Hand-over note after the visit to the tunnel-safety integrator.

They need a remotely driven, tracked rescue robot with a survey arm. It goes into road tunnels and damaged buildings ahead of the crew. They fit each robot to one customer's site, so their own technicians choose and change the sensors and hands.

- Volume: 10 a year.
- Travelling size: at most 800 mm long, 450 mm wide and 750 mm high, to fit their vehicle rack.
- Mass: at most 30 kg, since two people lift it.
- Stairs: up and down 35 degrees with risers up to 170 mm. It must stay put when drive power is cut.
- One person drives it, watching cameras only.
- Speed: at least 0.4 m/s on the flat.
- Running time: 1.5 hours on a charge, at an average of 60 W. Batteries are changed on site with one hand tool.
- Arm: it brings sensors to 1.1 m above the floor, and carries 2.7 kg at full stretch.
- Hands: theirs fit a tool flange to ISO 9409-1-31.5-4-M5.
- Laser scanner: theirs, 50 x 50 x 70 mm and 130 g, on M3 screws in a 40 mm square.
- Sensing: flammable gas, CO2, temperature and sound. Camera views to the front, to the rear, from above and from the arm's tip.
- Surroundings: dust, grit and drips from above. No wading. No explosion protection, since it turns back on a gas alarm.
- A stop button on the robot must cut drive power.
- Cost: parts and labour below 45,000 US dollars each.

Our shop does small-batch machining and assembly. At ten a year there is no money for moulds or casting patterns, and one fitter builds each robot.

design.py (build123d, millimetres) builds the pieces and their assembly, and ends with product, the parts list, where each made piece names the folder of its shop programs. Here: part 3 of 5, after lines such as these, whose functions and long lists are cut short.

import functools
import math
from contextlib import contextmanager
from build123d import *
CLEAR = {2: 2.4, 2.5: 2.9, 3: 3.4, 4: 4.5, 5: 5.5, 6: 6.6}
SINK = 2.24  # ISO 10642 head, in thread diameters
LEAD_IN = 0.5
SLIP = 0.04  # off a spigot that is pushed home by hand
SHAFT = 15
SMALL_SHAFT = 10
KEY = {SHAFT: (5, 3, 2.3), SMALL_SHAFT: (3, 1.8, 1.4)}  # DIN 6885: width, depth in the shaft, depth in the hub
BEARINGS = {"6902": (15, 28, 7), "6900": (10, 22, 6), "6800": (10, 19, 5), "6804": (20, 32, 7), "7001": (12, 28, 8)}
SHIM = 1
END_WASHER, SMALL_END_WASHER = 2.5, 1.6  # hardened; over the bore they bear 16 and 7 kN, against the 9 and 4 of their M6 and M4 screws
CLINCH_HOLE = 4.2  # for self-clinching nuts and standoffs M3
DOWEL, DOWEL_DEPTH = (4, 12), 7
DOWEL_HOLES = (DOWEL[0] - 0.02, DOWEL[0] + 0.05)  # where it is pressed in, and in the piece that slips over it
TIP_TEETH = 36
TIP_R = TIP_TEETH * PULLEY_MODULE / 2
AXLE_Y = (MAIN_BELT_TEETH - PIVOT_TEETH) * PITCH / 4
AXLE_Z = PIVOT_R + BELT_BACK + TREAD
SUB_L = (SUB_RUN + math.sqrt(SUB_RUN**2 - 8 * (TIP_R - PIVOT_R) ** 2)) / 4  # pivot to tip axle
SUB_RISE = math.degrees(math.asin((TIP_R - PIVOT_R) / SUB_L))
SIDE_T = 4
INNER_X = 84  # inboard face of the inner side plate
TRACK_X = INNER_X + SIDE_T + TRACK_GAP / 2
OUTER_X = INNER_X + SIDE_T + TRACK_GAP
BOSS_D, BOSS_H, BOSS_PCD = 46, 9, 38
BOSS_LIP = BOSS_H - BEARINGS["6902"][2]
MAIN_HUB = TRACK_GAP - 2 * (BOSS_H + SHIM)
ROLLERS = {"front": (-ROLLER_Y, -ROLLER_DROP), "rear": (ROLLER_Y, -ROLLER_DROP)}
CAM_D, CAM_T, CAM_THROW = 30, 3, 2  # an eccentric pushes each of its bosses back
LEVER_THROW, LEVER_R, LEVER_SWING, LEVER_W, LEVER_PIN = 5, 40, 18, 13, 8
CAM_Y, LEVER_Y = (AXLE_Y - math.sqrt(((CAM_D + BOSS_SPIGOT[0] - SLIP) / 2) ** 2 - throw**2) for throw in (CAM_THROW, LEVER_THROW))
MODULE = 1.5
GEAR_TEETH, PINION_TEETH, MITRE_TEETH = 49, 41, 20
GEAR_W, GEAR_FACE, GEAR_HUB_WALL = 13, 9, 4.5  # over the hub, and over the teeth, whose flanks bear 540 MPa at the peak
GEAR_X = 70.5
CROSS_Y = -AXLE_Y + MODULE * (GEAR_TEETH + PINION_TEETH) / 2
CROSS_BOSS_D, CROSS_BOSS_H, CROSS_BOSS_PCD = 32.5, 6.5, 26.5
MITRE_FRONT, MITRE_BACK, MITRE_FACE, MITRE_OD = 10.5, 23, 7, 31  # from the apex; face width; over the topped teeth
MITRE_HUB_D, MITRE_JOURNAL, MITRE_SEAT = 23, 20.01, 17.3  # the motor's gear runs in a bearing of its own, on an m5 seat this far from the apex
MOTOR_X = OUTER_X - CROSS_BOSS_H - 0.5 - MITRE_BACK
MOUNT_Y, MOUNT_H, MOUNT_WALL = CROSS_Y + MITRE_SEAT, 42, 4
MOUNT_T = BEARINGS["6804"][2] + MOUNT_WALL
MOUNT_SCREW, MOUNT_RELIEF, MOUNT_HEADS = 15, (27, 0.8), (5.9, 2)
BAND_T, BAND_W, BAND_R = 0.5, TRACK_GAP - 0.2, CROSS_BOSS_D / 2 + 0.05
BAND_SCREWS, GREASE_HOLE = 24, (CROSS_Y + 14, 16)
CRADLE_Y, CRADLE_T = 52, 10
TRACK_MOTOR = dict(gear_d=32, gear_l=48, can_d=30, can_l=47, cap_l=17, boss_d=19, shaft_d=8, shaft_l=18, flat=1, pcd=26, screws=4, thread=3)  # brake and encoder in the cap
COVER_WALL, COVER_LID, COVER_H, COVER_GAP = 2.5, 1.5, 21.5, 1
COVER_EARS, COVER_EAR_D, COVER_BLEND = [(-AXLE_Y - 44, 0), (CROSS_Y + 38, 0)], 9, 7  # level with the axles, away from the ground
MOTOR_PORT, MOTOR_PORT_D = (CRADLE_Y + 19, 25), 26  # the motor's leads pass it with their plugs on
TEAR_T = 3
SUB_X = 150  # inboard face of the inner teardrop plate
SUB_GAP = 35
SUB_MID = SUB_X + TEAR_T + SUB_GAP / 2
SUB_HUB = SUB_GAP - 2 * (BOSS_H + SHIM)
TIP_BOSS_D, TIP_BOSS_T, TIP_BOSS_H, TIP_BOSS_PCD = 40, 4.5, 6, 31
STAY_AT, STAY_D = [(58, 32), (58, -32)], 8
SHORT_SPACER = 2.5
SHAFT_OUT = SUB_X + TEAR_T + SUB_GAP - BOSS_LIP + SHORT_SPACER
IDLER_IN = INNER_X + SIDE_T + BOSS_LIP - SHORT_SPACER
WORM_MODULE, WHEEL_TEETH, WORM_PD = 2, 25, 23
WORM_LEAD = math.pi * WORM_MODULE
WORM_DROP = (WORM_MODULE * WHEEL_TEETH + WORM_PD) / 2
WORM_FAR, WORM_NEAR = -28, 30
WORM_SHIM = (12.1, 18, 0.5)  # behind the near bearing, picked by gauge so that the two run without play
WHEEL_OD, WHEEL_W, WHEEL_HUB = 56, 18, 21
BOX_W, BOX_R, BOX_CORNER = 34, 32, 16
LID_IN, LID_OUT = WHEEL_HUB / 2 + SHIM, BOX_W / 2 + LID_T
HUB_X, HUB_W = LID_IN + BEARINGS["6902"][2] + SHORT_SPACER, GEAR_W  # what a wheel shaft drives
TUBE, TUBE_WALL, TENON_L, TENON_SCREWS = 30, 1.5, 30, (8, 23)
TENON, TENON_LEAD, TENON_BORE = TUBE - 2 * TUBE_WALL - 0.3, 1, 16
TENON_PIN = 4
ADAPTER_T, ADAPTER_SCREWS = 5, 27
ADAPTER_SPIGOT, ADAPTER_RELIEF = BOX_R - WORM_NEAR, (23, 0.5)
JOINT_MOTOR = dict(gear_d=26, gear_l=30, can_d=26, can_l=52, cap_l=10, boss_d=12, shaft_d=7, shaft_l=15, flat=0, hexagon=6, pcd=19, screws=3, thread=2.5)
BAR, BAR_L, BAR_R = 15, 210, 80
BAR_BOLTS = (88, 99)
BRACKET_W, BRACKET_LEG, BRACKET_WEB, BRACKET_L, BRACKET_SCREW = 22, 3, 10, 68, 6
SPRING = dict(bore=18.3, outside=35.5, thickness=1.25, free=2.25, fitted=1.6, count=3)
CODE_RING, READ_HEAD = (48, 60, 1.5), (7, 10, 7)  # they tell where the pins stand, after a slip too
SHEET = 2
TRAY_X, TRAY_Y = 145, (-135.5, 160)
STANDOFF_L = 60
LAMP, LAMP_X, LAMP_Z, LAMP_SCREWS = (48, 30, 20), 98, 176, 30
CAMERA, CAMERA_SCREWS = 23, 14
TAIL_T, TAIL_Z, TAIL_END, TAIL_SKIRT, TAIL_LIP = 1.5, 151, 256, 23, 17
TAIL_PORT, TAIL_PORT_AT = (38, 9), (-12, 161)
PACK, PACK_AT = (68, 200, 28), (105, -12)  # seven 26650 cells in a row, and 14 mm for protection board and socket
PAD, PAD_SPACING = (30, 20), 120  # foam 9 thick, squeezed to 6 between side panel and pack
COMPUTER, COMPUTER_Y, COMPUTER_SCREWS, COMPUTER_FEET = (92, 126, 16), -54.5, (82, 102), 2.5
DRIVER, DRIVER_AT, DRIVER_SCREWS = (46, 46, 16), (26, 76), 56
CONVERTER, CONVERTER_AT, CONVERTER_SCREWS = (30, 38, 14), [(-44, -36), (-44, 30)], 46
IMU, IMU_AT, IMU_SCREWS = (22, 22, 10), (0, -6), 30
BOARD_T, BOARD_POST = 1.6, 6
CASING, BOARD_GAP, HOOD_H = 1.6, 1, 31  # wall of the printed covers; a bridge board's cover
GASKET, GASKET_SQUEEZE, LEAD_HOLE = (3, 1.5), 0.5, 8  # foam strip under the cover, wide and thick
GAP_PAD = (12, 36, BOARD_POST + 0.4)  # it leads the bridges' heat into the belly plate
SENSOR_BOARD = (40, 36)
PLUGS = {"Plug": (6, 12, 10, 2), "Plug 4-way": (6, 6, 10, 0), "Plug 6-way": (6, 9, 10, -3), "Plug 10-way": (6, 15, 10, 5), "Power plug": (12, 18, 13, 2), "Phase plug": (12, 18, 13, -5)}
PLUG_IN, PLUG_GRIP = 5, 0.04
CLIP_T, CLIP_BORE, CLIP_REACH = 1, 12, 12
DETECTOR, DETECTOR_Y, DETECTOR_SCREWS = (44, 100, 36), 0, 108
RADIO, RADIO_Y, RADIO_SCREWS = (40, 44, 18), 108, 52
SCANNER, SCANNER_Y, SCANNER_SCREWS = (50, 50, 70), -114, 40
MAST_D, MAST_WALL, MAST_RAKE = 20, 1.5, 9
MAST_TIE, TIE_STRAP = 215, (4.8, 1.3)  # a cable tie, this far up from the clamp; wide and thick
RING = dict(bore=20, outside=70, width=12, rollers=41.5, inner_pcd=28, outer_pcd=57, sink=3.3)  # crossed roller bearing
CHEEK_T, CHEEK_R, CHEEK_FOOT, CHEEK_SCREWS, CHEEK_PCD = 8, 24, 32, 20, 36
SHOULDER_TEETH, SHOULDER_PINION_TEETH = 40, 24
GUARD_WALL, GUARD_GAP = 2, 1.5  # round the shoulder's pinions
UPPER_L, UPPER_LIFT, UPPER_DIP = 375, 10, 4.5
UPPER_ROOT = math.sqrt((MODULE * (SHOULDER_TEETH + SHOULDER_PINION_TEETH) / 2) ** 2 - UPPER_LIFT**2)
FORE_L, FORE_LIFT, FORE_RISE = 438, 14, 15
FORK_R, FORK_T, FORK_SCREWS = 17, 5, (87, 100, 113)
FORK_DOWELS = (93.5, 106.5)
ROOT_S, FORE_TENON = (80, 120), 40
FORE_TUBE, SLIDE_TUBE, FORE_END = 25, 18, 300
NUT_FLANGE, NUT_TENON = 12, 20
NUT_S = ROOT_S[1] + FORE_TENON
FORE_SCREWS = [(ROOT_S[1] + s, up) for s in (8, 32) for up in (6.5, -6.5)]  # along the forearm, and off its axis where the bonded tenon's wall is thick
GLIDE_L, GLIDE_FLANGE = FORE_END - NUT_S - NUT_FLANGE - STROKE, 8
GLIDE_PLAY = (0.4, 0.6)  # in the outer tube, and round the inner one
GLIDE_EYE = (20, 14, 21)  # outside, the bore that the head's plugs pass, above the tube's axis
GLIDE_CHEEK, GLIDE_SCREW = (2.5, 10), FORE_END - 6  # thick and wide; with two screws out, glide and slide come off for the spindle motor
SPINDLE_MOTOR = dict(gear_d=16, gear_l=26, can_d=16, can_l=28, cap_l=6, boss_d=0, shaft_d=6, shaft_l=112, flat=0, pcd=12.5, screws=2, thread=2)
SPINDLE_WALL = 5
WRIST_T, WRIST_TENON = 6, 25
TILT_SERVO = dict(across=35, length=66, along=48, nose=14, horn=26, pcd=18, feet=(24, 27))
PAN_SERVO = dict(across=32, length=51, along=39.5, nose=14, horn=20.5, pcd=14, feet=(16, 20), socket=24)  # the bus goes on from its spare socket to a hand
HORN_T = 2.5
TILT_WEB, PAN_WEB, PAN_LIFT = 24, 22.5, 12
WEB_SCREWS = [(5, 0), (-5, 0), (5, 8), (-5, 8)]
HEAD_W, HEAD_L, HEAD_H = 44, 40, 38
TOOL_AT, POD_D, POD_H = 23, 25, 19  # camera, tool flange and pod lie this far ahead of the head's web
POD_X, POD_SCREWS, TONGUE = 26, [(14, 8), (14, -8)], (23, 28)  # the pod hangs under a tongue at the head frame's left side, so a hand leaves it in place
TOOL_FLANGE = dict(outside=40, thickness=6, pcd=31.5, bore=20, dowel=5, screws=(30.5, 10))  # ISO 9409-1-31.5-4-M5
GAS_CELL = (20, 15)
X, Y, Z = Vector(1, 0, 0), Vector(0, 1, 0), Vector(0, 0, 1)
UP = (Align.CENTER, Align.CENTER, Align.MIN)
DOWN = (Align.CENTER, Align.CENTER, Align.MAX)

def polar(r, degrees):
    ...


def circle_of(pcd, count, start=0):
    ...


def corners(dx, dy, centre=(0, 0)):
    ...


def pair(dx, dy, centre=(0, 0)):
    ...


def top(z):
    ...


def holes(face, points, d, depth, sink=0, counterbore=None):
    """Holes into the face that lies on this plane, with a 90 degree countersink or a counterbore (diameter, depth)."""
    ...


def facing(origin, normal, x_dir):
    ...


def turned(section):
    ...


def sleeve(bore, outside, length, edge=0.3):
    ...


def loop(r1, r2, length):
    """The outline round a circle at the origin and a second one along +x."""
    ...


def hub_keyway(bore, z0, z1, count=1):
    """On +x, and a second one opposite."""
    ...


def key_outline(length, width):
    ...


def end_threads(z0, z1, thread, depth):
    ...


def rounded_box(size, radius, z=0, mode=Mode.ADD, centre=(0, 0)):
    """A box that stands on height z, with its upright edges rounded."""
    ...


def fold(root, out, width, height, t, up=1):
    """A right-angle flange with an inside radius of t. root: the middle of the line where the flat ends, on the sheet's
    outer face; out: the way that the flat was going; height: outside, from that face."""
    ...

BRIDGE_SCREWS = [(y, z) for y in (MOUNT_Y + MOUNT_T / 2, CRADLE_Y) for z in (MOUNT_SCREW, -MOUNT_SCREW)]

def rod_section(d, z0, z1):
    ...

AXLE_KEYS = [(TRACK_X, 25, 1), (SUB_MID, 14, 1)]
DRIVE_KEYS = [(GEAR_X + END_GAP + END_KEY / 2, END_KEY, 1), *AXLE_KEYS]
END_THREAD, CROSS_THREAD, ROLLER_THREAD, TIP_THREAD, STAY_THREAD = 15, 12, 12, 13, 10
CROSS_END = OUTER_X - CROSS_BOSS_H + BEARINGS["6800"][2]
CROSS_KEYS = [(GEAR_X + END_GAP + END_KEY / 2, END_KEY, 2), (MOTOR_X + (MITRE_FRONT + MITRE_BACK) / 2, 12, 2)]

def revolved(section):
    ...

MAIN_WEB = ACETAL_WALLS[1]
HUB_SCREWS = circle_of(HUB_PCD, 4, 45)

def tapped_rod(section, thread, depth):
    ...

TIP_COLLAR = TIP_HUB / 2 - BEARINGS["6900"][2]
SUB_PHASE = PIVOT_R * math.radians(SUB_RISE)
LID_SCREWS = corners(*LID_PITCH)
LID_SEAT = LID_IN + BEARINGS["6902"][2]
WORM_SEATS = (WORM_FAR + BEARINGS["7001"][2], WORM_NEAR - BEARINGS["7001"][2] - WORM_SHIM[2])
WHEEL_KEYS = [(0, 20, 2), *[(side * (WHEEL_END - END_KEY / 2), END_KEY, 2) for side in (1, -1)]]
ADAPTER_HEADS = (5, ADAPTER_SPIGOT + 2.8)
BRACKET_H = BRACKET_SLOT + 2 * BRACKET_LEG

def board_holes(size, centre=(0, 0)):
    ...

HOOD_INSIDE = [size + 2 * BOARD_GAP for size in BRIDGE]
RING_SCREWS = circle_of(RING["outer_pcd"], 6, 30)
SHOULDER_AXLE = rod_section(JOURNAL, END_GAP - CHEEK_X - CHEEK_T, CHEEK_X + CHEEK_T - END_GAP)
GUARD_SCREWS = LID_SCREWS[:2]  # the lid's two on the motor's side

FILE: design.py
def make_left_pinion_guard():
    """A cup over the pinion that follows the fixed gear's tips. Its x is along the upper arm, and z = 0 is the gearbox's middle."""
    inside, roof = MODULE * (SHOULDER_PINION_TEETH / 2 + 1) + GUARD_GAP, HUB_X + HUB_W + 1
    with BuildPart() as guard:
        with Locations((0, 0, LID_OUT)):
            Cylinder(inside + GUARD_WALL, roof + GUARD_WALL - LID_OUT, align=UP)
        fillet(guard.edges().group_by(Axis.Z)[-1], 1.5)
        with BuildSketch(top(LID_OUT)):
            with Locations(*GUARD_SCREWS):
                Circle(4)
            for point in GUARD_SCREWS:
                with Locations(Location(Vector(point) * 0.8, (0, 0, math.degrees(math.atan2(point[1], point[0]))))):
                    Rectangle(0.4 * math.hypot(*point), 8)
        extrude(amount=GUARD_WALL)
        Cylinder(inside, roof, align=UP, mode=Mode.SUBTRACT)
        holes(top(roof), [(-UPPER_ROOT, -UPPER_LIFT)], MODULE * (SHOULDER_TEETH + 2) + 2 * GUARD_GAP, roof)
        holes(top(roof + GUARD_WALL), [(-UPPER_ROOT, -UPPER_LIFT)], 2 * (CHEEK_R + 3), roof)
        holes(top(roof + GUARD_WALL), [(0, 0)], 21, GUARD_WALL)
        holes(top(LID_OUT + GUARD_WALL), GUARD_SCREWS, CLEAR[3], GUARD_WALL)
    return guard.part


def make_right_pinion_guard():
    with BuildPart() as guard:
        add(make_left_pinion_guard().mirror(Plane.YZ))
    return guard.part


def make_shoulder_axle():
    return tapped_rod(SHOULDER_AXLE, 6, END_THREAD)


def make_left_fork():
    """The forearm runs along -x."""
    low, high, end = FORE_LIFT - FORE_TUBE / 2, FORE_LIFT + FORE_TUBE / 2, -ROOT_S[1]
    with BuildPart() as fork:
        with BuildSketch() as outline:
            with BuildLine():
                a, b = polar(FORK_R, 85), polar(FORK_R, 258)
                Polyline(a, (-ROOT_S[0], high), (end, high), (end, low), (-ROOT_S[0], low), b)
                ThreePointArc(b, (FORK_R, 0), a)
            make_face()
            fillet(outline.vertices().group_by(Axis.X)[0], 3)
        extrude(amount=FORK_T)
        Cylinder(FORK_R - 2, HUB_W, align=UP)
        inside = facing((0, 0, 0), -Z, X)
        holes(inside, [(0, 0)], SHAFT, HUB_W, sink=SHAFT + 2 * LEAD_IN)
        hub_keyway(SHAFT, 0, HUB_W, 2)
        holes(top(FORK_T), [(-s, FORE_LIFT) for s in FORK_SCREWS], CLEAR[4], FORK_T)
        holes(inside, [(-s, -FORE_LIFT) for s in FORK_DOWELS], DOWEL_HOLES[1], FORK_T, sink=DOWEL_HOLES[1] + 0.6)
    return fork.part


def make_right_fork():
    with BuildPart() as fork:
        add(make_left_fork().mirror(Plane.XZ))
    return fork.part


# Along the forearm each piece's z is the distance from the elbow.
FORE_BORE = FORE_TUBE - 2 * TUBE_WALL
SLIDE_BORE = SLIDE_TUBE - 2 * TUBE_WALL
BOND = 0.2
SPINDLE_HEADS = (4.1, 2.3)
WRIST_S = FORE_L - TILT_SERVO["length"] + TILT_SERVO["nose"] - WRIST_T


def prism(width, height, z0, z1, mode=Mode.ADD):
    with Locations((0, 0, z0)):
        Box(width, height, z1 - z0, align=UP, mode=mode)


def make_forearm_root():
    m = SPINDLE_MOTOR
    with BuildPart() as root:
        rounded_box((FORE_BORE - 0.3, FORE_BORE - 0.3, FORE_TENON), 2, ROOT_S[1])
        chamfer(root.edges().group_by(Axis.Z)[-1], TENON_LEAD)
        prism(2 * HUB_X, FORE_TUBE, *ROOT_S)
        holes(facing((0, 0, ROOT_S[0]), -Z, X), [(0, 0)], m["gear_d"] + 0.5, NUT_S - SPINDLE_WALL - ROOT_S[0])
        holes(top(NUT_S), [(0, 0)], CLEAR[6], SPINDLE_WALL)
        holes(top(NUT_S), circle_of(m["pcd"], m["screws"]), CLEAR[2], SPINDLE_WALL, counterbore=SPINDLE_HEADS)
        for side in (1, -1):
            face = facing((side * HUB_X, 0, 0), X * side, Z)
            holes(face, [(s, 0) for s in FORK_SCREWS], 4, HUB_X)
            holes(face, [(s, 0) for s in FORK_DOWELS], DOWEL_HOLES[0], DOWEL_DEPTH, sink=DOWEL_HOLES[0] + 0.6)
        holes(facing((-FORE_TUBE / 2, 0, 0), -X, Z), FORE_SCREWS, 3, FORE_TUBE)
    return root.part

def make_forearm_tube():
    with BuildPart() as tube:
        prism(FORE_TUBE, FORE_TUBE, ROOT_S[1], FORE_END)
        prism(FORE_BORE, FORE_BORE, ROOT_S[1], FORE_END, Mode.SUBTRACT)
        holes(facing((-FORE_TUBE / 2, 0, 0), -X, Z), FORE_SCREWS, CLEAR[3], FORE_TUBE)
        holes(facing((-FORE_TUBE / 2, 0, 0), -X, Z), [(GLIDE_SCREW, 0)], 2.5, FORE_TUBE)
    return tube.part


def make_slide_tube():
    with BuildPart() as tube:
        prism(SLIDE_TUBE, SLIDE_TUBE, NUT_S + NUT_FLANGE, WRIST_S)
        prism(SLIDE_BORE, SLIDE_BORE, NUT_S + NUT_FLANGE, WRIST_S, Mode.SUBTRACT)
    return tube.part


def make_spindle_nut():
    end = NUT_S + NUT_FLANGE + NUT_TENON
    with BuildPart() as nut:
        rounded_box((FORE_BORE - GLIDE_PLAY[0], FORE_BORE - GLIDE_PLAY[0], NUT_FLANGE), 2, NUT_S)
        rounded_box((SLIDE_BORE - BOND, SLIDE_BORE - BOND, NUT_TENON), 1, NUT_S + NUT_FLANGE)
        holes(top(end), [(0, 0)], 6, end - NUT_S, counterbore=(8, NUT_TENON - 2))
    return nut.part


def make_slide_glide():
    (outside, bore, lift), (t, width) = GLIDE_EYE, GLIDE_CHEEK
    with BuildPart() as glide:
        prism(FORE_TUBE + 2 * t, width, GLIDE_SCREW - width / 2, FORE_END + GLIDE_FLANGE)
        prism(FORE_TUBE + 0.1, width, GLIDE_SCREW - width / 2, FORE_END, Mode.SUBTRACT)
        holes(facing((FORE_TUBE, 0, 0), X, Z), [(GLIDE_SCREW, 0)], CLEAR[2.5], 2 * FORE_TUBE)
        prism(FORE_BORE - GLIDE_PLAY[0], FORE_BORE - GLIDE_PLAY[0], FORE_END - GLIDE_L, FORE_END)
        rounded_box((FORE_TUBE, FORE_TUBE, GLIDE_FLANGE), 2, FORE_END)
        with Locations((0, lift, FORE_END)):
            Cylinder(outside / 2, GLIDE_FLANGE, align=UP)
        holes(top(FORE_END + GLIDE_FLANGE), [(0, lift)], bore, GLIDE_FLANGE)
        prism(SLIDE_TUBE + GLIDE_PLAY[1], SLIDE_TUBE + GLIDE_PLAY[1], FORE_END - GLIDE_L, FORE_END + GLIDE_FLANGE, Mode.SUBTRACT)
    return glide.part


def make_wrist_block():
    with BuildPart() as block:
        rounded_box((SLIDE_BORE - BOND, SLIDE_BORE - BOND, WRIST_TENON), 1, WRIST_S - WRIST_TENON)
        rounded_box((TILT_SERVO["feet"][1] + 7, TILT_SERVO["across"], WRIST_T), 3, WRIST_S)
        holes(top(WRIST_S + WRIST_T), corners(*TILT_SERVO["feet"][::-1]), CLEAR[2.5], WRIST_T)
        holes(top(WRIST_S + WRIST_T), [(0, 0)], 10, WRIST_T + WRIST_TENON)
    return block.part


def servo_span(servo):
    return servo["along"] + 2 * HORN_T


def horn_bracket(servo, reach):
    """A U whose web lies on z = 0 and whose legs, at +x and -x, end round the servo's horns."""
    span, width, axis = servo_span(servo), servo["horn"], SHEET + reach
    with BuildPart() as bracket:
        Box(span - 2 * SHEET, width, SHEET, align=UP)
        for side in (1, -1):
            fold((side * (span / 2 - SHEET), 0, 0), X * side, width, axis, SHEET)
            with BuildSketch(facing((side * span / 2, 0, axis), X * side, Z)):
                Circle(width / 2)
            extrude(amount=SHEET)
        holes(facing((span / 2 + SHEET, 0, axis), X, Z), circle_of(servo["pcd"], 4, 45), CLEAR[2.5], span + 2 * SHEET)
    return bracket.part


def make_tilt_bracket():
    with BuildPart() as bracket:
        add(horn_bracket(TILT_SERVO, TILT_WEB))
        holes(top(SHEET), WEB_SCREWS, CLEAR[3], SHEET)
    return bracket.part


def make_pan_bracket():
    with BuildPart() as bracket:
        add(horn_bracket(PAN_SERVO, PAN_WEB))
        holes(top(SHEET), [(z - PAN_LIFT, x) for x, z in WEB_SCREWS], CLINCH_HOLE, SHEET)
    return bracket.part


HEAD_BOARD_AT = HEAD_L - SENSOR_BOARD[1] / 2 + 1


def make_head_frame():
    """A U whose web lies on z = 0; the upper shelf is at +x, and has a tongue for the sensor pod."""
    with BuildPart() as frame:
        Box(HEAD_H - 4 * SHEET, HEAD_W, SHEET, align=UP)
        for side in (1, -1):
            fold((side * (HEAD_H / 2 - 2 * SHEET), 0, 0), X * side, HEAD_W, HEAD_L + 3, SHEET)
        with Locations((HEAD_H / 2, -HEAD_W / 2, TOOL_AT)):
            Box(SHEET, *TONGUE, align=(Align.MAX, Align.MAX, Align.CENTER))
        holes(top(SHEET), corners(*PAN_SERVO["feet"][::-1]), CLEAR[2.5], SHEET)
        upper, lower = facing((HEAD_H / 2, 0, 0), X, Z), facing((-HEAD_H / 2, 0, 0), -X, Z)
        holes(upper, board_holes(SENSOR_BOARD[::-1], (HEAD_BOARD_AT, 0)), CLINCH_HOLE, SHEET)
        holes(lower, pair(0, CAMERA_SCREWS, (TOOL_AT, 0)), CLEAR[3], SHEET)
        holes(lower, corners(*TOOL_FLANGE["screws"][::-1], (TOOL_AT, 0)), CLINCH_HOLE, SHEET)
        holes(upper, [(TOOL_AT - y, POD_X + x) for x, y in POD_SCREWS], CLINCH_HOLE, SHEET)
    return frame.part


TOOL_RING, TOOL_HEADS = sleeve(TOOL_FLANGE["bore"], TOOL_FLANGE["outside"], TOOL_FLANGE["thickness"], LEAD_IN), (6, 3.2)
TOOL_BOLTS = circle_of(TOOL_FLANGE["pcd"], 4, 45)
POD_SEAT, CELL_SEAT = 4, GAS_CELL[1] + 0.5


def make_tool_flange():
    """z = 0 is the face for a hand."""
    t, face = TOOL_FLANGE["thickness"], facing((0, 0, 0), -Z, X)
    with BuildPart() as flange:
        revolve(turned(TOOL_RING), Axis.Z)
        holes(face, TOOL_BOLTS, 5, t)
        holes(face, [(0, TOOL_FLANGE["pcd"] / 2)], TOOL_FLANGE["dowel"] + 0.02, t)
        holes(face, corners(*TOOL_FLANGE["screws"]), CLEAR[3], t, counterbore=TOOL_HEADS)
    return flange.part


def make_sensor_pod():
    """A cup that hangs under z = 0, the head frame's tongue, and holds the CO2 cell over a ring of vents. Its lead leaves toward the camera."""
    with BuildPart() as pod:
        Cylinder(POD_D / 2, POD_H, align=DOWN)
        fillet(pod.edges().group_by(Axis.Z)[0], 2)
        rounded_box((18.5, 24, POD_SEAT), 4, -POD_SEAT, centre=(9.25, 0))
        holes(top(0), [(0, 0)], GAS_CELL[0] + 0.4, CELL_SEAT)
        holes(top(0), circle_of(11, 6), 3, POD_H)
        holes(top(0), POD_SCREWS, CLEAR[3], POD_SEAT)
        with Locations((-POD_D / 2, 0, 0)):
            Box(POD_D / 2, 5, 5, align=DOWN, mode=Mode.SUBTRACT)
    return pod.part


# ======== Bought parts


def socket(across, z, depth):
    with BuildSketch(top(z), mode=Mode.PRIVATE) as hexagon:
        RegularPolygon(across / 2, 6, major_radius=False)
    extrude(hexagon.sketch, amount=depth, dir=-Z, mode=Mode.SUBTRACT)


CAP_HEADS = {2: (3.8, 1.5), 2.5: (4.5, 2), 3: (5.5, 2.5), 4: (7, 3), 5: (8.5, 4), 6: (10, 5)}  # ISO 4762: head, key
BUTTON_HEADS = {2.5: (4.7, 1.5), 3: (5.7, 2), 4: (7.6, 2.5), 5: (9.5, 3), 6: (10.5, 4)}  # ISO 7380: head, key
HEXAGON_HEADS = {4: (7, 2.8), 6: (10, 4)}  # ISO 4017: across flats, height


def make_screw(standard, d, length):
    tip = [(0, -length), (d, -length, 0.12 * d)]
    with BuildPart() as screw:
        if standard == "ISO4762":
            head, key = CAP_HEADS[d]
            revolve(turned([*tip, (d, 0), (head, 0), (head, d, 0.1 * d), (0, d)]), Axis.Z)
            socket(key, d, 0.55 * d)
        elif standard == "ISO7380":
            head, key = BUTTON_HEADS[d]
            revolve(turned([*tip, (d, 0), (head, 0), (head, 0.1 * d), (0.82 * head, 0.34 * d), (0.46 * head, 0.55 * d), (0, 0.55 * d)]), Axis.Z)
            socket(key, 0.55 * d, 0.35 * d)
        elif standard == "ISO10642":
            revolve(turned([*tip, (d, (1 - SINK) * d / 2), (SINK * d, 0), (0, 0)]), Axis.Z)
            socket(BUTTON_HEADS[d][1], 0, 0.4 * d)
        else:
            revolve(turned([*tip, (d, 0), (0, 0)]), Axis.Z)
            with BuildSketch():
                RegularPolygon(HEXAGON_HEADS[d][0] / 2, 6, major_radius=False)
            extrude(amount=HEXAGON_HEADS[d][1])
    return screw.part


def make_nut(d, across, height, collar=0):
    """collar: the height of a lock nut's nylon ring."""
    with BuildPart() as nut:
        with BuildSketch():
            RegularPolygon(across / 2, 6, major_radius=False)
        extrude(amount=height)
        Cylinder(0.45 * across, height + collar, align=UP)
        holes(top(height + collar), [(0, 0)], d, height + collar)
    return nut.part


def make_clinch_nut():
    return revolved([(3, -0.9), (CLINCH_HOLE, -0.9), (CLINCH_HOLE, 0), (6.3, 0), (6.3, 1.5), (3, 1.5)])


def make_clinch_standoff():
    return make_washer(3, CLINCH_HOLE, SHEET + BOARD_POST)


def make_washer(bore, outside, thickness):
    return revolved([(bore, 0), (outside, 0), (outside, thickness), (bore, thickness)])


def make_inner_ring(name):
    bore, outside, width = BEARINGS[name]
    shoulder = bore + 0.32 * (outside - bore)
    return revolved([(bore, 0, 0.3), (shoulder, 0), (shoulder, width), (bore, width, 0.3)])


def make_outer_ring(name):
    bore, outside, width = BEARINGS[name]
    seal, rim = bore + 0.32 * (outside - bore) + 0.1, outside - 0.25 * (outside - bore)
    return revolved([(seal, 0.3), (rim, 0.3), (rim, 0), (outside, 0, 0.3), (outside, width, 0.3), (rim, width), (rim, width - 0.3), (seal, width - 0.3)])


def make_key(width, length):
    with BuildPart() as key:
        Box(length, width, width, align=UP)
    return key.part


def make_dowel(d, length):
    return revolved([(0, 0), (d, 0, 0.1 * d), (d, length, 0.1 * d), (0, length)])


def make_spring_pin():
    """Drawn as it sits in its hole; free, it is 4.4 across."""
    with BuildPart() as pin:
        Cylinder(TENON_PIN / 2, TUBE)
        chamfer(pin.edges().filter_by(GeomType.CIRCLE), 0.2)
        Cylinder(TENON_PIN / 2 - 0.8, TUBE, mode=Mode.SUBTRACT)
        Box(TENON_PIN, 0.3, TUBE, align=(Align.MIN, Align.CENTER, Align.CENTER), mode=Mode.SUBTRACT)
    return pin.part


def make_disc_spring():
    """Drawn as it is fitted, 0.65 flatter than it is free; its inner edge stands on z = 0."""
    bore, outside, t, height = (SPRING[size] for size in ("bore", "outside", "thickness", "fitted"))
    return revolved([(bore, 0), (outside, height - t), (outside, height), (bore, t)])


READ_REACH = math.hypot(*LID_SCREWS[0]) - (CODE_RING[0] + CODE_RING[1]) / 4 + 0.5


def make_read_head():
    """Its one screw is at the origin, and the code ring passes over its body, toward +x."""
    with BuildPart() as head:
        extrude(Face(loop(3.5, 3.5, READ_REACH)), amount=2, dir=Z)
        rounded_box(READ_HEAD, 1, centre=(READ_REACH, 0))
        holes(top(2), [(0, 0)], CLEAR[3], 2)
    return head.part


def make_cover_gasket():
    """Drawn free; the cover's rim sinks into it."""
    middle = [size + CASING for size in HOOD_INSIDE]
    with BuildPart() as gasket:
        for way, mode in ((1, Mode.ADD), (-1, Mode.SUBTRACT)):
            rounded_box((*[size + way * GASKET[0] for size in middle], GASKET[1]), 2.8 + way * GASKET[0] / 2, mode=mode)
    return gasket.part


def make_gap_pad():
    with BuildPart() as pad:
        Box(*GAP_PAD, align=UP)
    return pad.part


def make_cable_tie():
    width, t = TIE_STRAP
    with BuildPart() as tie:
        Cylinder(MAST_D / 2 + t, width)
        with Locations((MAST_D / 2 + 2.5, 0, 0)):
            Box(5, 6, width + 2.5)
        Cylinder(MAST_D / 2, 2 * width, mode=Mode.SUBTRACT)
    return tie.part


def make_pane_post():
    with BuildPart() as standoff:
        with BuildSketch():
            RegularPolygon(2.75, 6, major_radius=False)
        extrude(amount=STANDOFF_L)
        end_threads(0, STANDOFF_L, 3, 10)
    return standoff.part


def make_grommet(hole, bore, panel):
    """Slit on one side, so that it goes round leads that have their plugs on."""
    flange, lip = hole + 4, hole + 1
    with BuildPart() as grommet:
        revolve(turned([(bore, 2), (flange, 2, 1), (flange, 0), (hole, 0), (hole, -panel), (lip, -panel), (lip, -panel - 0.5), (hole - 1, -panel - 2), (bore, -panel - 2)]), Axis.Z)
        Box(flange, 0.2, 2 * (panel + 2), align=(Align.MIN, Align.CENTER, Align.CENTER), mode=Mode.SUBTRACT)
    return grommet.part


def make_port_grommet():
    length, width = TAIL_PORT
    with BuildPart() as grommet:
        for grow, z0, z1 in ((2, 0, 1), (0, -SHEET - TAIL_T, 0), (1, -SHEET - TAIL_T - 1, -SHEET - TAIL_T)):
            with BuildSketch(top(z0)):
                SlotOverall(length + grow, width + grow)
                SlotOverall(length - 2, width - 2, mode=Mode.SUBTRACT)
            extrude(amount=z1 - z0)
    return grommet.part


def make_foam_pad():
    """Drawn as it is squeezed, with its face a few tenths into the pack."""
    with BuildPart() as pad:
        rounded_box((*PAD, TRAY_X - PACK_AT[0] - PACK[0] / 2 + 0.3), 2)
    return pad.part


def motor_length(m):
    return m["gear_l"] + m["can_l"] + m["cap_l"]


def motor_screws(m):
    return circle_of(m["pcd"], m["screws"], 45 if m["screws"] == 4 else 0)


def make_gear_motor(m):
    """Gearhead, motor and encoder behind z = 0."""
    can, end = -m["gear_l"], -motor_length(m)
    with BuildPart() as motor:
        revolve(turned([(0, 0), (m["gear_d"], 0, 0.3), (m["gear_d"], can, 0.4), (m["can_d"] - 2, can), (m["can_d"], can - 1), (m["can_d"], can - m["can_l"], 0.4),
                        (m["can_d"] - 2, can - m["can_l"]), (m["can_d"] - 2, end, 1), (0, end)]), Axis.Z)
        if m["boss_d"]:
            Cylinder((m["boss_d"] - SLIP) / 2, 1.5, align=UP)
        holes(top(1.5), [(0, 0)], m["shaft_d"] + 0.1, 11.5)
        holes(top(0), motor_screws(m), m["thread"], 6)
    return motor.part


def make_motor_shaft(m):
    d = m["shaft_d"]
    with BuildPart() as shaft:
        revolve(turned(rod_section(d, -10, m["shaft_l"])), Axis.Z)
        if m["flat"]:
            with Locations((d - m["flat"], 0, 3)):
                Box(d, d, m["shaft_l"], align=UP, mode=Mode.SUBTRACT)
        if "hexagon" in m:
            with BuildSketch(top(3)):
                Circle(d)
                RegularPolygon(m["hexagon"] / 2, 6, major_radius=False, mode=Mode.SUBTRACT)
            extrude(amount=m["shaft_l"], mode=Mode.SUBTRACT)
    return shaft.part


def make_turntable_outer():
    p, h, w = RING["rollers"], 3.4, RING["width"]
    with BuildPart() as ring:
        revolve(turned([(p + 0.5, 0), (RING["outside"], 0, 0.6), (RING["outside"], w, 0.6), (p + 0.5, w), (p + 0.5, w / 2 + h), (p + 0.5 + 2 * h, w / 2), (p + 0.5, w / 2 - h)]), Axis.Z)
        holes(top(w), RING_SCREWS, CLEAR[3], w, counterbore=(6.5, RING["sink"]))
    return ring.part


def make_turntable_inner():
    p, h, w = RING["rollers"], 3.4, RING["width"]
    with BuildPart() as ring:
        revolve(turned([(RING["bore"], 0, 0.6), (p - 0.5, 0), (p - 0.5, w / 2 - h), (p, w / 2 - h), (p + 2 * h, w / 2), (p, w / 2 + h), (p - 0.5, w / 2 + h), (p - 0.5, w), (RING["bore"], w, 0.6)]), Axis.Z)
        holes(top(w), circle_of(RING["inner_pcd"], 6), 3, w)
    return ring.part


def servo_foot(servo):
    return facing((servo["length"] - servo["nose"], 0, 0), X, Y)


def make_servo_case(servo):
    """The output turns about z; the case runs toward +x."""
    with BuildPart() as case:
        rounded_box((servo["length"], servo["across"], servo["along"]), 3, -servo["along"] / 2, centre=(servo["length"] / 2 - servo["nose"], 0))
        holes(top(servo["along"] / 2), [(0, 0)], 8.1, servo["along"])
        holes(servo_foot(servo), corners(*servo["feet"]), 2.5, 5)
        if "socket" in servo:
            plug_body("Plug", facing((servo["socket"], servo["across"] / 2, 0), Y, X), Mode.SUBTRACT)
    return case.part


def make_servo_output(servo):
    inner, outer = servo["along"] / 2 + 0.1, servo_span(servo) / 2
    with BuildPart() as output:
        revolve(turned([(0, -outer), (servo["horn"], -outer), (servo["horn"], -inner), (8, -inner), (8, inner), (servo["horn"], inner), (servo["horn"], outer), (0, outer)]), Axis.Z)
        holes(top(outer), circle_of(servo["pcd"], 4, 45), 2.5, 2 * outer)
    return output.part


CAMERA_BASE = facing((0, -CAMERA / 2, CAMERA / 2), -Y, X)


def make_camera():
    """Its back lies on z = 0 and it looks along +z; it has tapped holes behind and below."""
    with BuildPart() as camera:
        rounded_box((CAMERA, CAMERA, CAMERA), 2.5)
        revolve(turned([(0, CAMERA), (18, CAMERA), (18, CAMERA + 7, 1), (13, CAMERA + 7), (11, CAMERA + 5), (0, CAMERA + 6)]), Axis.Z)
        holes(facing((0, 0, 0), -Z, X), pair(CAMERA_SCREWS, 0), 3, 5)
        holes(CAMERA_BASE, pair(CAMERA_SCREWS, 0), 3, 5)
    return camera.part


def make_lamp_body():
    with BuildPart() as body:
        rounded_box(LAMP, 5)
        rounded_box((LAMP[0] - 6, LAMP[1] - 6, 3), 3, LAMP[2] - 3, Mode.SUBTRACT)
        holes(facing((0, 0, 0), -Z, X), pair(LAMP_SCREWS, 0), 3, 6)
    return body.part


def make_lamp_lens():
    with BuildPart() as lens:
        rounded_box((LAMP[0] - 6, LAMP[1] - 6, 2.5), 3, LAMP[2] - 3)
    return lens.part


def make_scanner():
    w, _, h = SCANNER
    with BuildPart() as scanner:
        rounded_box((w, w, 32), 4)
        revolve(turned([(0, 32), (w - 2, 32), (w - 2, 35), (w - 4, 35), (w - 7, h - 5), (w - 6, h - 5), (w - 6, h, 1.5), (0, h)]), Axis.Z)
        holes(facing((0, 0, 0), -Z, X), corners(SCANNER_SCREWS, SCANNER_SCREWS), 3, 6)
        with BuildSketch(facing((0, -w / 2, 0), -Y, X)):  # the name plate's recess, and the state lamp under it
            with Locations((0, 22)):
                RectangleRounded(30, 8, 1)
            with Locations((11, 13)):
                Circle(2)
        extrude(amount=-0.5, mode=Mode.SUBTRACT)
    return scanner.part


PACK_SOCKET = facing((0, PACK[1] / 2, PACK[2] / 2), Y, Z)


def make_battery_pack():
    with BuildPart() as pack:
        Box(*PACK, align=UP)
        fillet(pack.edges().filter_by(Axis.X), 8)
        plug_body("Power plug", PACK_SOCKET, Mode.SUBTRACT)
    return pack.part


def make_plug(kind):
    """A keyed housing; z = 0 is the mouth of its socket."""
    with BuildPart() as plug:
        plug_body(kind, Plane.XY, Mode.ADD)
    return plug.part


def plug_body(kind, mouth, mode):
    width, height, length, key_at = PLUGS[kind]
    grip, length = (PLUG_GRIP, length) if mode == Mode.ADD else (0, PLUG_IN)
    with BuildSketch(mouth.offset(-PLUG_IN), mode=Mode.PRIVATE) as outline:
        Rectangle(width + grip, height + grip)
        with Locations((width / 2, key_at)):
            Rectangle(2, 2)
    extrude(outline.sketch, amount=length, dir=mouth.z_dir, mode=mode)


def make_loom_clip():
    """A P-clip on z = 0, with its screw at the origin and its eye toward +x."""
    eye = (CLIP_REACH, CLIP_T + CLIP_BORE / 2)
    with BuildPart() as clip:
        with BuildSketch(Plane.XZ):
            with Locations((-5, 0)):
                Rectangle(CLIP_REACH + 5, CLIP_T, align=(Align.MIN, Align.MIN))
            with Locations(eye):
                Circle(eye[1])
                Circle(CLIP_BORE / 2, mode=Mode.SUBTRACT)
        extrude(amount=4.5, both=True)
        holes(top(CLIP_T), [(0, 0)], CLEAR[4], CLIP_T)
    return clip.part


COMPUTER_SOCKETS = {name: (kind, facing((x, COMPUTER[1] / 2, -COMPUTER_FEET - COMPUTER[2] / 2), Y, Z)) for name, kind, x in (("video", "Plug 10-way", -15), ("computer", "Plug", 0), ("data", "Plug 6-way", 12))}
DRIVER_SOCKETS = {-15: "Power plug", 1: "Phase plug", 16: "Plug"}  # supply and bus; phases and brake; Hall sensors and encoder
MODULES = {  # size, between the screws, sockets
    "Servo driver": (DRIVER, DRIVER_SCREWS, DRIVER_SOCKETS), "Inertial unit": (IMU, IMU_SCREWS, {0: "Plug 4-way"}),
    "Converter 12 V": (CONVERTER, CONVERTER_SCREWS, {0: "Plug"}), "Converter 5 V": (CONVERTER, CONVERTER_SCREWS, {0: "Plug 6-way"}),
    "Gas detector": (DETECTOR, DETECTOR_SCREWS, {0: "Plug 6-way"}), "Wireless adapter": (RADIO, RADIO_SCREWS, {0: "Plug 4-way"}),
}


def make_computer():
    with BuildPart() as computer:
        rounded_box(COMPUTER, 3, -COMPUTER[2] - COMPUTER_FEET)
        with Locations(*corners(*COMPUTER_SCREWS)):
            Cylinder(4, COMPUTER_FEET, align=DOWN)
        holes(top(0), corners(*COMPUTER_SCREWS), 3, 7)
        for kind, mouth in COMPUTER_SOCKETS.values():
            plug_body(kind, mouth, Mode.SUBTRACT)
    return computer.part


def make_module(name):
    """A cased electronic unit with a lug at each end and its sockets on top."""
    size, screws, sockets = MODULES[name]
    with BuildPart() as unit:
        rounded_box(size, 2)
        extrude(key_outline(screws + 8, 8).moved(Rot(0, 0, 90)), amount=2, dir=Z)
        holes(top(2), pair(0, screws), CLEAR[3], 2)
        for x, kind in sockets.items():
            plug_body(kind, facing((x, 0, size[2]), Z, X), Mode.SUBTRACT)
    return unit.part


def make_gas_cell():
    return revolved(rod_section(GAS_CELL[0], 0, GAS_CELL[1]))


STOP_DEPTH, SWITCH_DEPTH, SWITCH_TABS = 28, 28, (0, -9.5)


def make_stop_button():
    with BuildPart() as button:
        revolve(turned([(0, -STOP_DEPTH), (15, -STOP_DEPTH), (15, -10), (16, -10), (16, 0), (20, 0), (20, 5, 1), (13, 5), (13, 13), (30, 13, 1.5), (30, 21), (24, 25.5), (12, 27), (0, 27)]), Axis.Z)
    return button.part


def make_main_switch():
    with BuildPart() as switch:
        Box(29, 17.5, 20, align=DOWN)
        Cylinder(6, 12, align=UP)
        with Locations(Location((0, 0, 8), (0, 10, 0))):
            Cone(1.8, 2.4, 20, align=UP)
        with Locations(*[(x, 0, -20) for x in SWITCH_TABS]):
            Box(0.8, 6.3, SWITCH_DEPTH - 20, align=DOWN)
    return switch.part


# ======== Assembly: every copy is put once, in the order of work, on the body that it moves with

PLACES, BODIES, JOINS, JOINTS, COUPLES, DRIVES, STOPS = {}, {"chassis": []}, [], [], [], [], []
ORDER = [[]]
SCREW_KINDS = {"Cap screw": "ISO4762", "Button screw": "ISO7380", "Sunk screw": "ISO10642", "Hexagon bolt": "ISO4017"}
SIDES = {1: "left", -1: "right"}
ENDS = {-1: "front", 1: "rear"}


def at(origin, z_dir=Z, x_dir=None):
    return (Plane(origin=origin, z_dir=z_dir, x_dir=x_dir) if x_dir is not None else Plane(origin=origin, z_dir=z_dir, x_dir=X if abs(z_dir.X) < 0.5 else Y)).location


def spots(place, points, z=0):
    return [(place * Pos(x, y, z)).position for x, y in points]


def axis_of(place):
    return Plane(place).z_dir


def numbers(vector):
    return [round(v, 5) for v in vector]


def newest(piece):
    return f"{piece}-{len(PLACES[piece])}"


def copy_of(piece, place, body):
    PLACES.setdefault(piece, []).append(place)
    BODIES.setdefault(body, []).append(newest(piece))
    return newest(piece)


def step(copies, way=None, travel=60, **how):
    ORDER[-1].append({"put": copies, **({"from": numbers(way), "travel": travel} if way is not None else {}), **how})


def put(piece, place, body, way=None, travel=60, **how):
    copy = copy_of(piece, place, body)
    step([copy], way, travel, **how)
    return copy


def put_all(piece, places, body, way, travel=60):
    copies = [copy_of(piece, place, body) for place in places]
    step(copies, way, travel)
    return copies


@contextmanager
def group(name, way=None, travel=60, **how):
    """What is put inside is built aside, and then goes in as one."""
    ORDER.append([])
    yield
    steps = ORDER.pop()
    ORDER[0].append({"group": name, "steps": steps})
    step(["@" + name], way, travel, **how)


def screws(kind, d, length, points, way, body):
    return put_all(f"{kind} M{d}x{length}", [at(p, way) for p in points], body, way, length + 3)


def end_screw(point, way, body, kind="Button screw"):
    """A large washer and an M6 screw clamp all that sits on a shaft."""
    put("Large washer M6", at(point, way), body, way, 6)
    screws(kind, 6, 12, [point + way * END_WASHER], way, body)


def cross_shaft_screw(point, way, body):
    put("Thick washer M4", at(point, way), body, way, 8)
    screws("Button screw", 4, 10, [point + way * SMALL_END_WASHER], way, body)


def bearing(name, place, outer_body, inner_body, way, seat=None, journal=None, travel=12):
    rings = [copy_of(f"Bearing {name} outer ring", place, outer_body), copy_of(f"Bearing {name} inner ring", place, inner_body)]
    step(rings, way, travel)
    JOINS.extend([ring, mate, "press"] for ring, mate in zip(rings, (seat, journal)) if mate)
    return rings


def key(shaft, d, middle, length, count, body):
    """Keys into the keyways of the shaft that lies at this place."""
    width, depth, _ = KEY[d]
    frame = Plane(shaft)
    for way in (frame.x_dir, -frame.x_dir)[:count]:
        put(f"Key {width}x{length}", at(frame.origin + way * (d / 2 - depth) + frame.z_dir * middle, way, frame.z_dir), body, way, 6)


def hinge(name, on, point, axis, **more):
    JOINTS.append({"name": name, "type": "hinge", "on": on, "moves": name, "at": numbers(point), "axis": numbers(axis), **more})


def couple(follows, drive, between, **how):
    COUPLES.append({"follows": follows, "drive": drive, "between": between, **how})


def drive(joint, motor, rated, peak, speed, **more):
    DRIVES.append({"joint": joint, "by": motor, "rated": rated, "peak": peak, "speed": speed, **more})


def gear_motor(piece, place, case_body, shaft_body, way, turn=0, travel=30):
    parts = [copy_of(piece, place, case_body), copy_of(piece + " shaft", place * Rot(0, 0, turn), shaft_body)]
    step(parts, way, travel)
    return parts


def plate_boss(name, face, inward, x_dir, plate_t, body, shaft_body):
    """A boss with its bearing, screwed to the inside of a plate."""
    piece, height, pcd = ("Bearing boss", BOSS_H, BOSS_PCD) if name == "6902" else ("Cross shaft boss", CROSS_BOSS_H, CROSS_BOSS_PCD)
    place = at(face, inward, x_dir)
    boss = put(piece, place, body, inward, 10)
    screws("Sunk screw", 3, 10, spots(place, circle_of(pcd, 3), -plate_t), -inward, body)
    bearing(name, place * Pos(0, 0, height - BEARINGS[name][2]), body, shaft_body, inward, boss)


def sliding_boss(side, x, inward):
    """A rear boss in the slots of the plate whose inside lies at x."""
    place = at((side * x, AXLE_Y, AXLE_Z), inward, Y)
    boss = put("Sliding boss", place, "chassis", inward, 12)
    screws("Hexagon bolt", 4, 12, spots(place, pair(0, BOSS_PCD), -SIDE_T), -inward, "chassis")
    bearing("6902", place * Pos(0, 0, BOSS_LIP), "chassis", axle(side, 1), inward, boss)


def clinched(piece, points, way, sheet, body):
    """Self-clinching nuts or standoffs, which stand this way from the points; a standoff goes in from the far face."""
    fixings = put_all(piece, [at(p, way) for p in points], body, way if piece == "Clinch nut" else -way, 4 if piece == "Clinch nut" else 10)
    JOINS.extend([fixing, sheet, "press"] for fixing in fixings)


def plug(mouth, unit, kind):
    JOINS.append([put(kind, mouth, "chassis", axis_of(mouth), 8), unit, "press"])


def module(piece, place):
    way, (size, pitch, sockets) = axis_of(place), MODULES[piece]
    unit = put(piece, place, "chassis", way, 40)
    screws("Button screw", 3, 6, spots(place, pair(0, pitch), 2), way, "chassis")
    for x, kind in sockets.items():
        plug(place * Pos(x, 0, size[2]), unit, kind)


def clipped_screws(length, points, way, body, eye=None):
    """M4 screws; with a way for its eye, a clip for the arm's loom lies under the last one."""
    if eye is not None:
        put("Loom clip", at(points[-1], way, eye), body, way, 10)
        points = [*points[:-1], points[-1] + way * CLIP_T]
    screws("Button screw", 4, length, points, way, body)


def circuit_board(piece, place, size, body):
    """place: the middle of the face that its standoffs rise from."""
    way = axis_of(place)
    put(piece, place * Pos(0, 0, BOARD_POST), body, way, 40)
    screws("Button screw", 3, 6, spots(place, board_holes(size), BOARD_POST + BOARD_T), way, body)


def axle(side, end):
    return f"{SIDES[side]} track" if end < 0 else f"{SIDES[side]} rear axle"


def on_axle(side, end, x):
    """A place on an axle, with z outboard and the keyway toward the robot's end."""
    return at((side * x, end * AXLE_Y, AXLE_Z), X * side, Y * end)


def build_drive_side(side):
    """An inner side plate with its shafts and the whole drive train."""
    name, out = SIDES[side], X * side
    cross, rotor = f"{name} cross shaft", f"{name} motor"
    on_cross = lambda x: at((side * x, CROSS_Y, AXLE_Z), out, -Y)
    inboard = lambda points: [Vector(side * INNER_X, y, AXLE_Z + z) for y, z in points]
    inside = INNER_X + SIDE_T
    put(f"{name.title()} inner plate", at((side * INNER_X, 0, AXLE_Z), out, Y * side), "chassis")
    plate_boss("6902", on_axle(side, -1, inside).position, out, -Y, SIDE_T, "chassis", axle(side, -1))
    sliding_boss(side, inside, out)
    cam = at(inboard([(CAM_Y, 0)])[0], -out, Y)
    put("Tension cam", cam, "chassis", -out, 8)
    screws("Sunk screw", 4, 8, spots(cam, [(0, 0)], CAM_T), -out, "chassis")
    plate_boss("6800", on_cross(inside).position, out, -Y, SIDE_T, "chassis", cross)

    put("Cross shaft", on_cross(0), cross, out, 40)
    key(on_cross(0), SMALL_SHAFT, *CROSS_KEYS[1], cross)
    driven = put("Shaft mitre gear", on_cross(MOTOR_X), cross, out, 25)
    put("Shim 10x16", on_cross(MOTOR_X + MITRE_BACK), cross, out, 10)
    mount = at((side * TRACK_X, MOUNT_Y, AXLE_Z), Y, out)
    face = at((side * MOTOR_X, MOUNT_Y + MOUNT_T, AXLE_Z), -Y, out)
    with group(f"{name} gear motor", Y, 20):
        seat = put("Motor mount", mount, "chassis")
        motor = gear_motor("Track motor", face, "chassis", rotor, Y, 90 + 180 / MITRE_TEETH)
        screws("Button screw", 3, 6, spots(face, motor_screws(TRACK_MOTOR), MOUNT_WALL - MOUNT_HEADS[1]), -Y, "chassis")
        mitre = at((side * MOTOR_X, CROSS_Y, AXLE_Z), Y, Plane(face * Rot(0, 0, 90 + 180 / MITRE_TEETH)).x_dir)
        with group(f"{name} mitre gear", -Y, 22):
            driver = put("Motor mitre gear", mitre, rotor)
            ring, _ = bearing("6804", mitre * Pos(0, 0, MITRE_SEAT), "chassis", rotor, Y, journal=driver)
        JOINS.append([ring, seat, "press"])
        put("Motor cradle", at((side * TRACK_X, CRADLE_Y - CRADLE_T / 2, AXLE_Z), Y, out), "chassis", Y, 35)
    screws("Sunk screw", 4, 10, inboard(BRIDGE_SCREWS), -out, "chassis")
    put("Mitre cover", at(on_cross(TRACK_X).position, out, Y), "chassis", out, 60)
    for way in (Z, -Z):
        screws("Button screw", 2.5, 4, [p + way * (MOUNT_H / 2 + BAND_T) for p in spots(mount, pair(BAND_SCREWS, 0), MOUNT_T / 2)], way, "chassis")

    put("Pinion spacer", on_cross(GEAR_X + GEAR_W), cross, -out, 25)
    key(on_cross(0), SMALL_SHAFT, *CROSS_KEYS[0], cross)
    pinion = put("Drive pinion", on_cross(GEAR_X), cross, -out, 20)
    cross_shaft_screw(on_cross(GEAR_X).position, -out, cross)
    front, rear = axle(side, -1), axle(side, 1)
    put("Drive shaft", on_axle(side, -1, 0), front, out, 40)
    put("Gear spacer", on_axle(side, -1, GEAR_X + GEAR_W), front, -out, 25)
    key(on_axle(side, -1, 0), SHAFT, *DRIVE_KEYS[0], front)
    gear = put("Drive gear", on_axle(side, -1, GEAR_X), front, -out, 20)
    end_screw(on_axle(side, -1, GEAR_X).position, -out, front)
    put("Idler shaft", on_axle(side, 1, 0), rear, out, 20)
    put("Short spacer", on_axle(side, 1, IDLER_IN), rear, -out, 10)
    end_screw(on_axle(side, 1, IDLER_IN).position, -out, rear)
    put("Gear cover", at((side * INNER_X, 0, AXLE_Z), -out, Y), "chassis", -out, 30)
    screws("Button screw", 4, 25, [p - out * COVER_H for p in inboard(COVER_EARS)], -out, "chassis")
    module("Servo driver", at((side * INNER_X, *DRIVER_AT), -out, Y))
    put("Motor grommet", at(inboard([MOTOR_PORT])[0], -out), "chassis", -out, 10)
    put_all("Roller axle", [at(p + out * SIDE_T, out) for p in inboard(ROLLERS.values())], "chassis", out, 10)
    screws("Button screw", 4, 12, inboard(ROLLERS.values()), -out, "chassis")

    hinge(front, "chassis", on_axle(side, -1, TRACK_X).position, X)
    hinge(rear, "chassis", on_axle(side, 1, TRACK_X).position, X)
    hinge(cross, "chassis", on_cross(TRACK_X).position, X)
    hinge(rotor, "chassis", face.position, Y)
    couple(cross, front, [pinion, gear], ratio=-GEAR_TEETH / PINION_TEETH)
    couple(rotor, cross, [driver, driven], ratio=-side)
    # The motor's spring brake holds 0.1 N m, which is 16 N m at the track; a 35 degree stair asks 4.3.
    drive(front, motor, 6.6, 13, 495, brake=True)


@contextmanager
def keyed_pulley(side, end, hub, keys):
    """What is put inside goes onto the axle over its key, between two shims."""
    out, body, middle = X * side, axle(side, end), keys[0]
    put("Shim 15x21", on_axle(side, end, middle - hub / 2 - SHIM), body, out, 100)
    key(on_axle(side, end, 0), SHAFT, *keys, body)
    yield on_axle(side, end, middle)
    put("Shim 15x21", on_axle(side, end, middle + hub / 2), body, out, 70)

def main_pulley(side, end):
    out, body = X * side, axle(side, end)
    with keyed_pulley(side, end, MAIN_HUB, AXLE_KEYS[0]) as place, group(f"{SIDES[side]} {ENDS[end]} main pulley", out, 110):
        put("Pulley hub", place, body)
        wheel = put("Main pulley", place, body, -out, 45)
        screws("Button screw", 3, 8, spots(place, HUB_SCREWS, -MAIN_WEB / 2), -out, body)
    return wheel


def belt_with_tread(kind, place, body, out):
    """The belt comes from its maker with an endless tread vulcanised on, and slides on from the side."""
    parts = [copy_of(f"{kind} {part}", place, body) for part in ("belt", "tread")]
    step(parts, out, 110)
    return parts[0]


def build_main_track(side):
    name, out = SIDES[side], X * side
    pulleys = [main_pulley(side, end) for end in (1, -1)]
    for which, (y, z) in ROLLERS.items():
        place = at((side * (INNER_X + SIDE_T + 0.3), y, AXLE_Z + z), out)
        put("Track roller", place, f"{name} {which} roller", out)
        hinge(f"{name} {which} roller", "chassis", place.position, X)
    band = belt_with_tread("Main", at((side * TRACK_X, -AXLE_Y, AXLE_Z), X, Y), "chassis", out)
    couple(axle(side, 1), axle(side, -1), pulleys, belt=band)
    face = at((side * (OUTER_X + SIDE_T), 0, AXLE_Z), out, Y)
    with group(f"{name} outer plate", out, 70):
        plate = put("Outer side plate", face * Pos(0, 0, -SIDE_T), "chassis")
        JOINS.append([put("Dowel 4x8", face * Pos(LEVER_Y, 0, CAM_T - LEVER_PIN), "chassis", out, 10), plate, "press"])
        plate_boss("6902", on_axle(side, -1, OUTER_X).position, -out, -Y, SIDE_T, "chassis", axle(side, -1))
        sliding_boss(side, OUTER_X, -out)
        plate_boss("6800", Vector(side * OUTER_X, CROSS_Y, AXLE_Z), -out, -Y, SIDE_T, "chassis", f"{name} cross shaft")
    put("Tension lever", face * Pos(LEVER_Y, 0), "chassis", out, 8)
    put("Large washer M4", face * Pos(LEVER_Y - LEVER_R, 0, CAM_T), "chassis", out, 8)
    screws("Button screw", 4, 8, spots(face, [(LEVER_Y - LEVER_R, 0)], CAM_T + 1) + spots(face, [GREASE_HOLE]), out, "chassis")
    outboard = lambda points: [Vector(side * (OUTER_X + SIDE_T), y, AXLE_Z + z) for y, z in points]
    screws("Sunk screw", 4, 10, outboard(BRIDGE_SCREWS), out, "chassis")
    screws("Button screw", 4, 12, outboard(ROLLERS.values()), out, "chassis")
    cross_shaft_screw(Vector(side * CROSS_END, CROSS_Y, AXLE_Z), out, f"{name} cross shaft")


def sub_crawler_line(end):
    """From the pivot toward the tip, and square to that upward."""
    along, up = polar(1, SUB_RISE)
    return Vector(0, end * along, up), Vector(0, -end * up, along)


def build_sub_crawler(side, end):
    name, out, body, shaft = f"{SIDES[side]} {ENDS[end]}", X * side, f"{ENDS[end]} pair", axle(side, end)
    tip, (along, up) = f"{name} tip", sub_crawler_line(end)
    point = lambda x, s=0, n=0: Vector(side * x, end * AXLE_Y, AXLE_Z) + along * s + up * n
    inner, outer = SUB_X + TEAR_T, SUB_X + TEAR_T + SUB_GAP

    def plate_with_bosses(piece, x, inward):
        put(piece, at(point(x), -inward, along), body)
        plate_boss("6902", point(x), inward, along, TEAR_T, body, shaft)
        place = at(point(x, SUB_L), inward, along)
        put("Tip boss", place, body, inward, 10)
        screws("Button screw", 3, 8, spots(place, circle_of(TIP_BOSS_PCD, 4, 45), -TEAR_T), -inward, body)

    put("Pivot spacer", on_axle(side, end, OUTER_X - BOSS_LIP), shaft, out)
    with group(f"{name} inner plate", out, 70):
        plate_with_bosses("Inner teardrop plate", inner, out)
        put_all("Plate stay", [at(point(inner, *p), out) for p in STAY_AT], body, out, 10)
        screws("Sunk screw", 3, 10, [point(SUB_X, *p) for p in STAY_AT], -out, body)
        put("Bar bracket", at(point(SUB_X, BAR_R), (-out).cross(up), -out), body, -out, 10)
        screws("Sunk screw", 4, 12, [point(inner, BAR_R + s) for s in (BRACKET_SCREW, -BRACKET_SCREW)], out, body)
    screws("Cap screw", 4, 25, [point(x, BAR_R, -BRACKET_H / 2) for x in BAR_BOLTS], -up, body)
    put_all("Nut M4", [at(point(x, BAR_R, BRACKET_H / 2), up, along) for x in BAR_BOLTS], body, up, 10)
    with keyed_pulley(side, end, SUB_HUB, AXLE_KEYS[1]) as place:
        small = put("Pivot pulley", place, shaft, out, 110)
    phase = polar(1, 180 / TIP_TEETH - math.degrees(SUB_PHASE / TIP_R))
    with group(f"{name} tip pulley", out, 50):
        large = put("Tip pulley", at(point(SUB_MID, SUB_L), -out, along * phase[0] + up * phase[1]), tip)
        put("Tip axle", at(point(SUB_MID, SUB_L), out), body, out, 40)
        for way in (out, -out):
            bearing("6900", at(point(SUB_MID, SUB_L) + way * TIP_COLLAR, way), tip, body, way, large, travel=20)
        band = belt_with_tread("Sub", at(point(SUB_MID), along.cross(up), along), body, -out)
    screws("Button screw", 5, 12, [point(SUB_X, SUB_L)], -out, body)
    with group(f"{name} outer plate", out, 30):
        plate_with_bosses("Outer teardrop plate", outer, -out)
    screws("Sunk screw", 3, 10, [point(outer + TEAR_T, *p) for p in STAY_AT], out, body)
    screws("Button screw", 5, 12, [point(outer + TEAR_T, SUB_L)], out, body)
    put("Short spacer", on_axle(side, end, SHAFT_OUT - SHORT_SPACER), shaft, out, 10)
    end_screw(point(SHAFT_OUT), out, shaft, "Hexagon bolt")
    hinge(tip, body, point(SUB_MID, SUB_L), X)
    couple(tip, shaft, [large, small], belt=band)


def worm_and_motor(box, name, carrier, output, keyway, wheel):
    """The worm is screwed in past its wheel, and the gear motor follows. box: the housing's plane; keyway: the way of the wheel's key."""
    y, rotor = box.y_dir, f"{name} worm"
    tooth = (math.degrees(math.atan2(keyway.dot(box.z_dir), keyway.dot(y))) - 270 + 180 / WHEEL_TEETH) % (360 / WHEEL_TEETH) - 180 / WHEEL_TEETH
    turn = -tooth * WHEEL_TEETH
    face = at(on_worm(box, BOX_R + ADAPTER_T).position, -y, box.z_dir)
    with group(rotor, y, 65, lead=WORM_LEAD, at=numbers(face.position)):
        worm = put("Worm", on_worm(box, 0) * Rot(0, 0, turn), rotor)
        put("Shim 12x18", on_worm(box, WORM_SEATS[1]), rotor, y, 12)
        bearing("7001", on_worm(box, WORM_SEATS[1] + WORM_SHIM[2]), carrier, rotor, y, journal=worm)
    with group(f"{name} gear motor", y, 14):
        put("Motor adapter", on_worm(box, BOX_R), carrier)
        motor = gear_motor("Joint motor", face, carrier, rotor, y, -turn)
        screws("Cap screw", 2.5, 6, spots(face, motor_screws(JOINT_MOTOR), ADAPTER_T + ADAPTER_SPIGOT - ADAPTER_HEADS[1]), -y, carrier)
    screws("Cap screw", 3, 10, spots(on_worm(box, BOX_R + ADAPTER_T), corners(ADAPTER_SCREWS, ADAPTER_SCREWS)), y, carrier)
    hinge(rotor, carrier, on_worm(box, 0).position, y)
    couple(rotor, output, [worm, wheel], ratio=-WHEEL_TEETH)
    return motor


def on_worm(box, along):
    return at(box.from_local_coords((0, along, -WORM_DROP)), box.y_dir, box.z_dir)


def gearbox_lid(box, name, side, carrier, output, shared=()):
    """shared: the screws that come later, with a guard or a read head under them."""
    way = box.x_dir * side
    place = at(box.origin, way, box.y_dir)
    with group(f"{name} lid {'a' if side > 0 else 'b'}", way, 55):
        lid = put("Gearbox lid", place, carrier)
        bearing("6902", place * Pos(0, 0, LID_IN), carrier, output, -way, lid)
    screws("Sunk screw", 3, 10, [box.from_local_coords((side * LID_OUT, *p)) for p in LID_SCREWS if p not in shared], way, carrier)


def open_gearbox(box, name, housing, carrier, output, shared=()):
    """The housing with the worm's far bearing, and the lid and shim that the wheel comes to lie on."""
    put(housing, box.location, carrier)
    bearing("7001", on_worm(box, WORM_FAR), carrier, f"{name} worm", box.y_dir, travel=65)
    gearbox_lid(box, name, -1, carrier, output, shared)
    put("Shim 15x21", at(box.origin - box.x_dir * LID_IN, box.x_dir), output, box.x_dir, 35)


def worm_gearbox(box, name, housing, carrier, output, keyway, shaft_piece="Wheel shaft", shared=None):
    """A whole gearbox, up to the spacers or spring sleeves on its shaft's ends; gives the motor."""
    shaft, way, shared = at(box.origin, box.x_dir, keyway), box.x_dir, shared or {}
    open_gearbox(box, name, housing, carrier, output, shared.get(-1, ()))
    with group(f"{name} wheel", way, 85):
        put(shaft_piece, shaft, output)
        key(shaft, SHAFT, *WHEEL_KEYS[0], output)
        wheel = put("Worm wheel", shaft, output, way, 75)
    put("Shim 15x21", shaft * Pos(0, 0, WHEEL_HUB / 2), output, way, 55)
    gearbox_lid(box, name, 1, carrier, output, shared.get(1, ()))
    spacer, x = ("Spring sleeve", 0) if shaft_piece == "Limiter shaft" else ("Short spacer", LID_SEAT)
    for side in (1, -1):
        put(spacer, at(box.origin + way * side * x, way * side), output, way * side, 45)
    return worm_and_motor(box, name, carrier, output, keyway, wheel)


def box_plane(origin, toward_motor, away_from_worm):
    return Plane(origin=origin, x_dir=toward_motor.cross(away_from_worm), z_dir=away_from_worm)
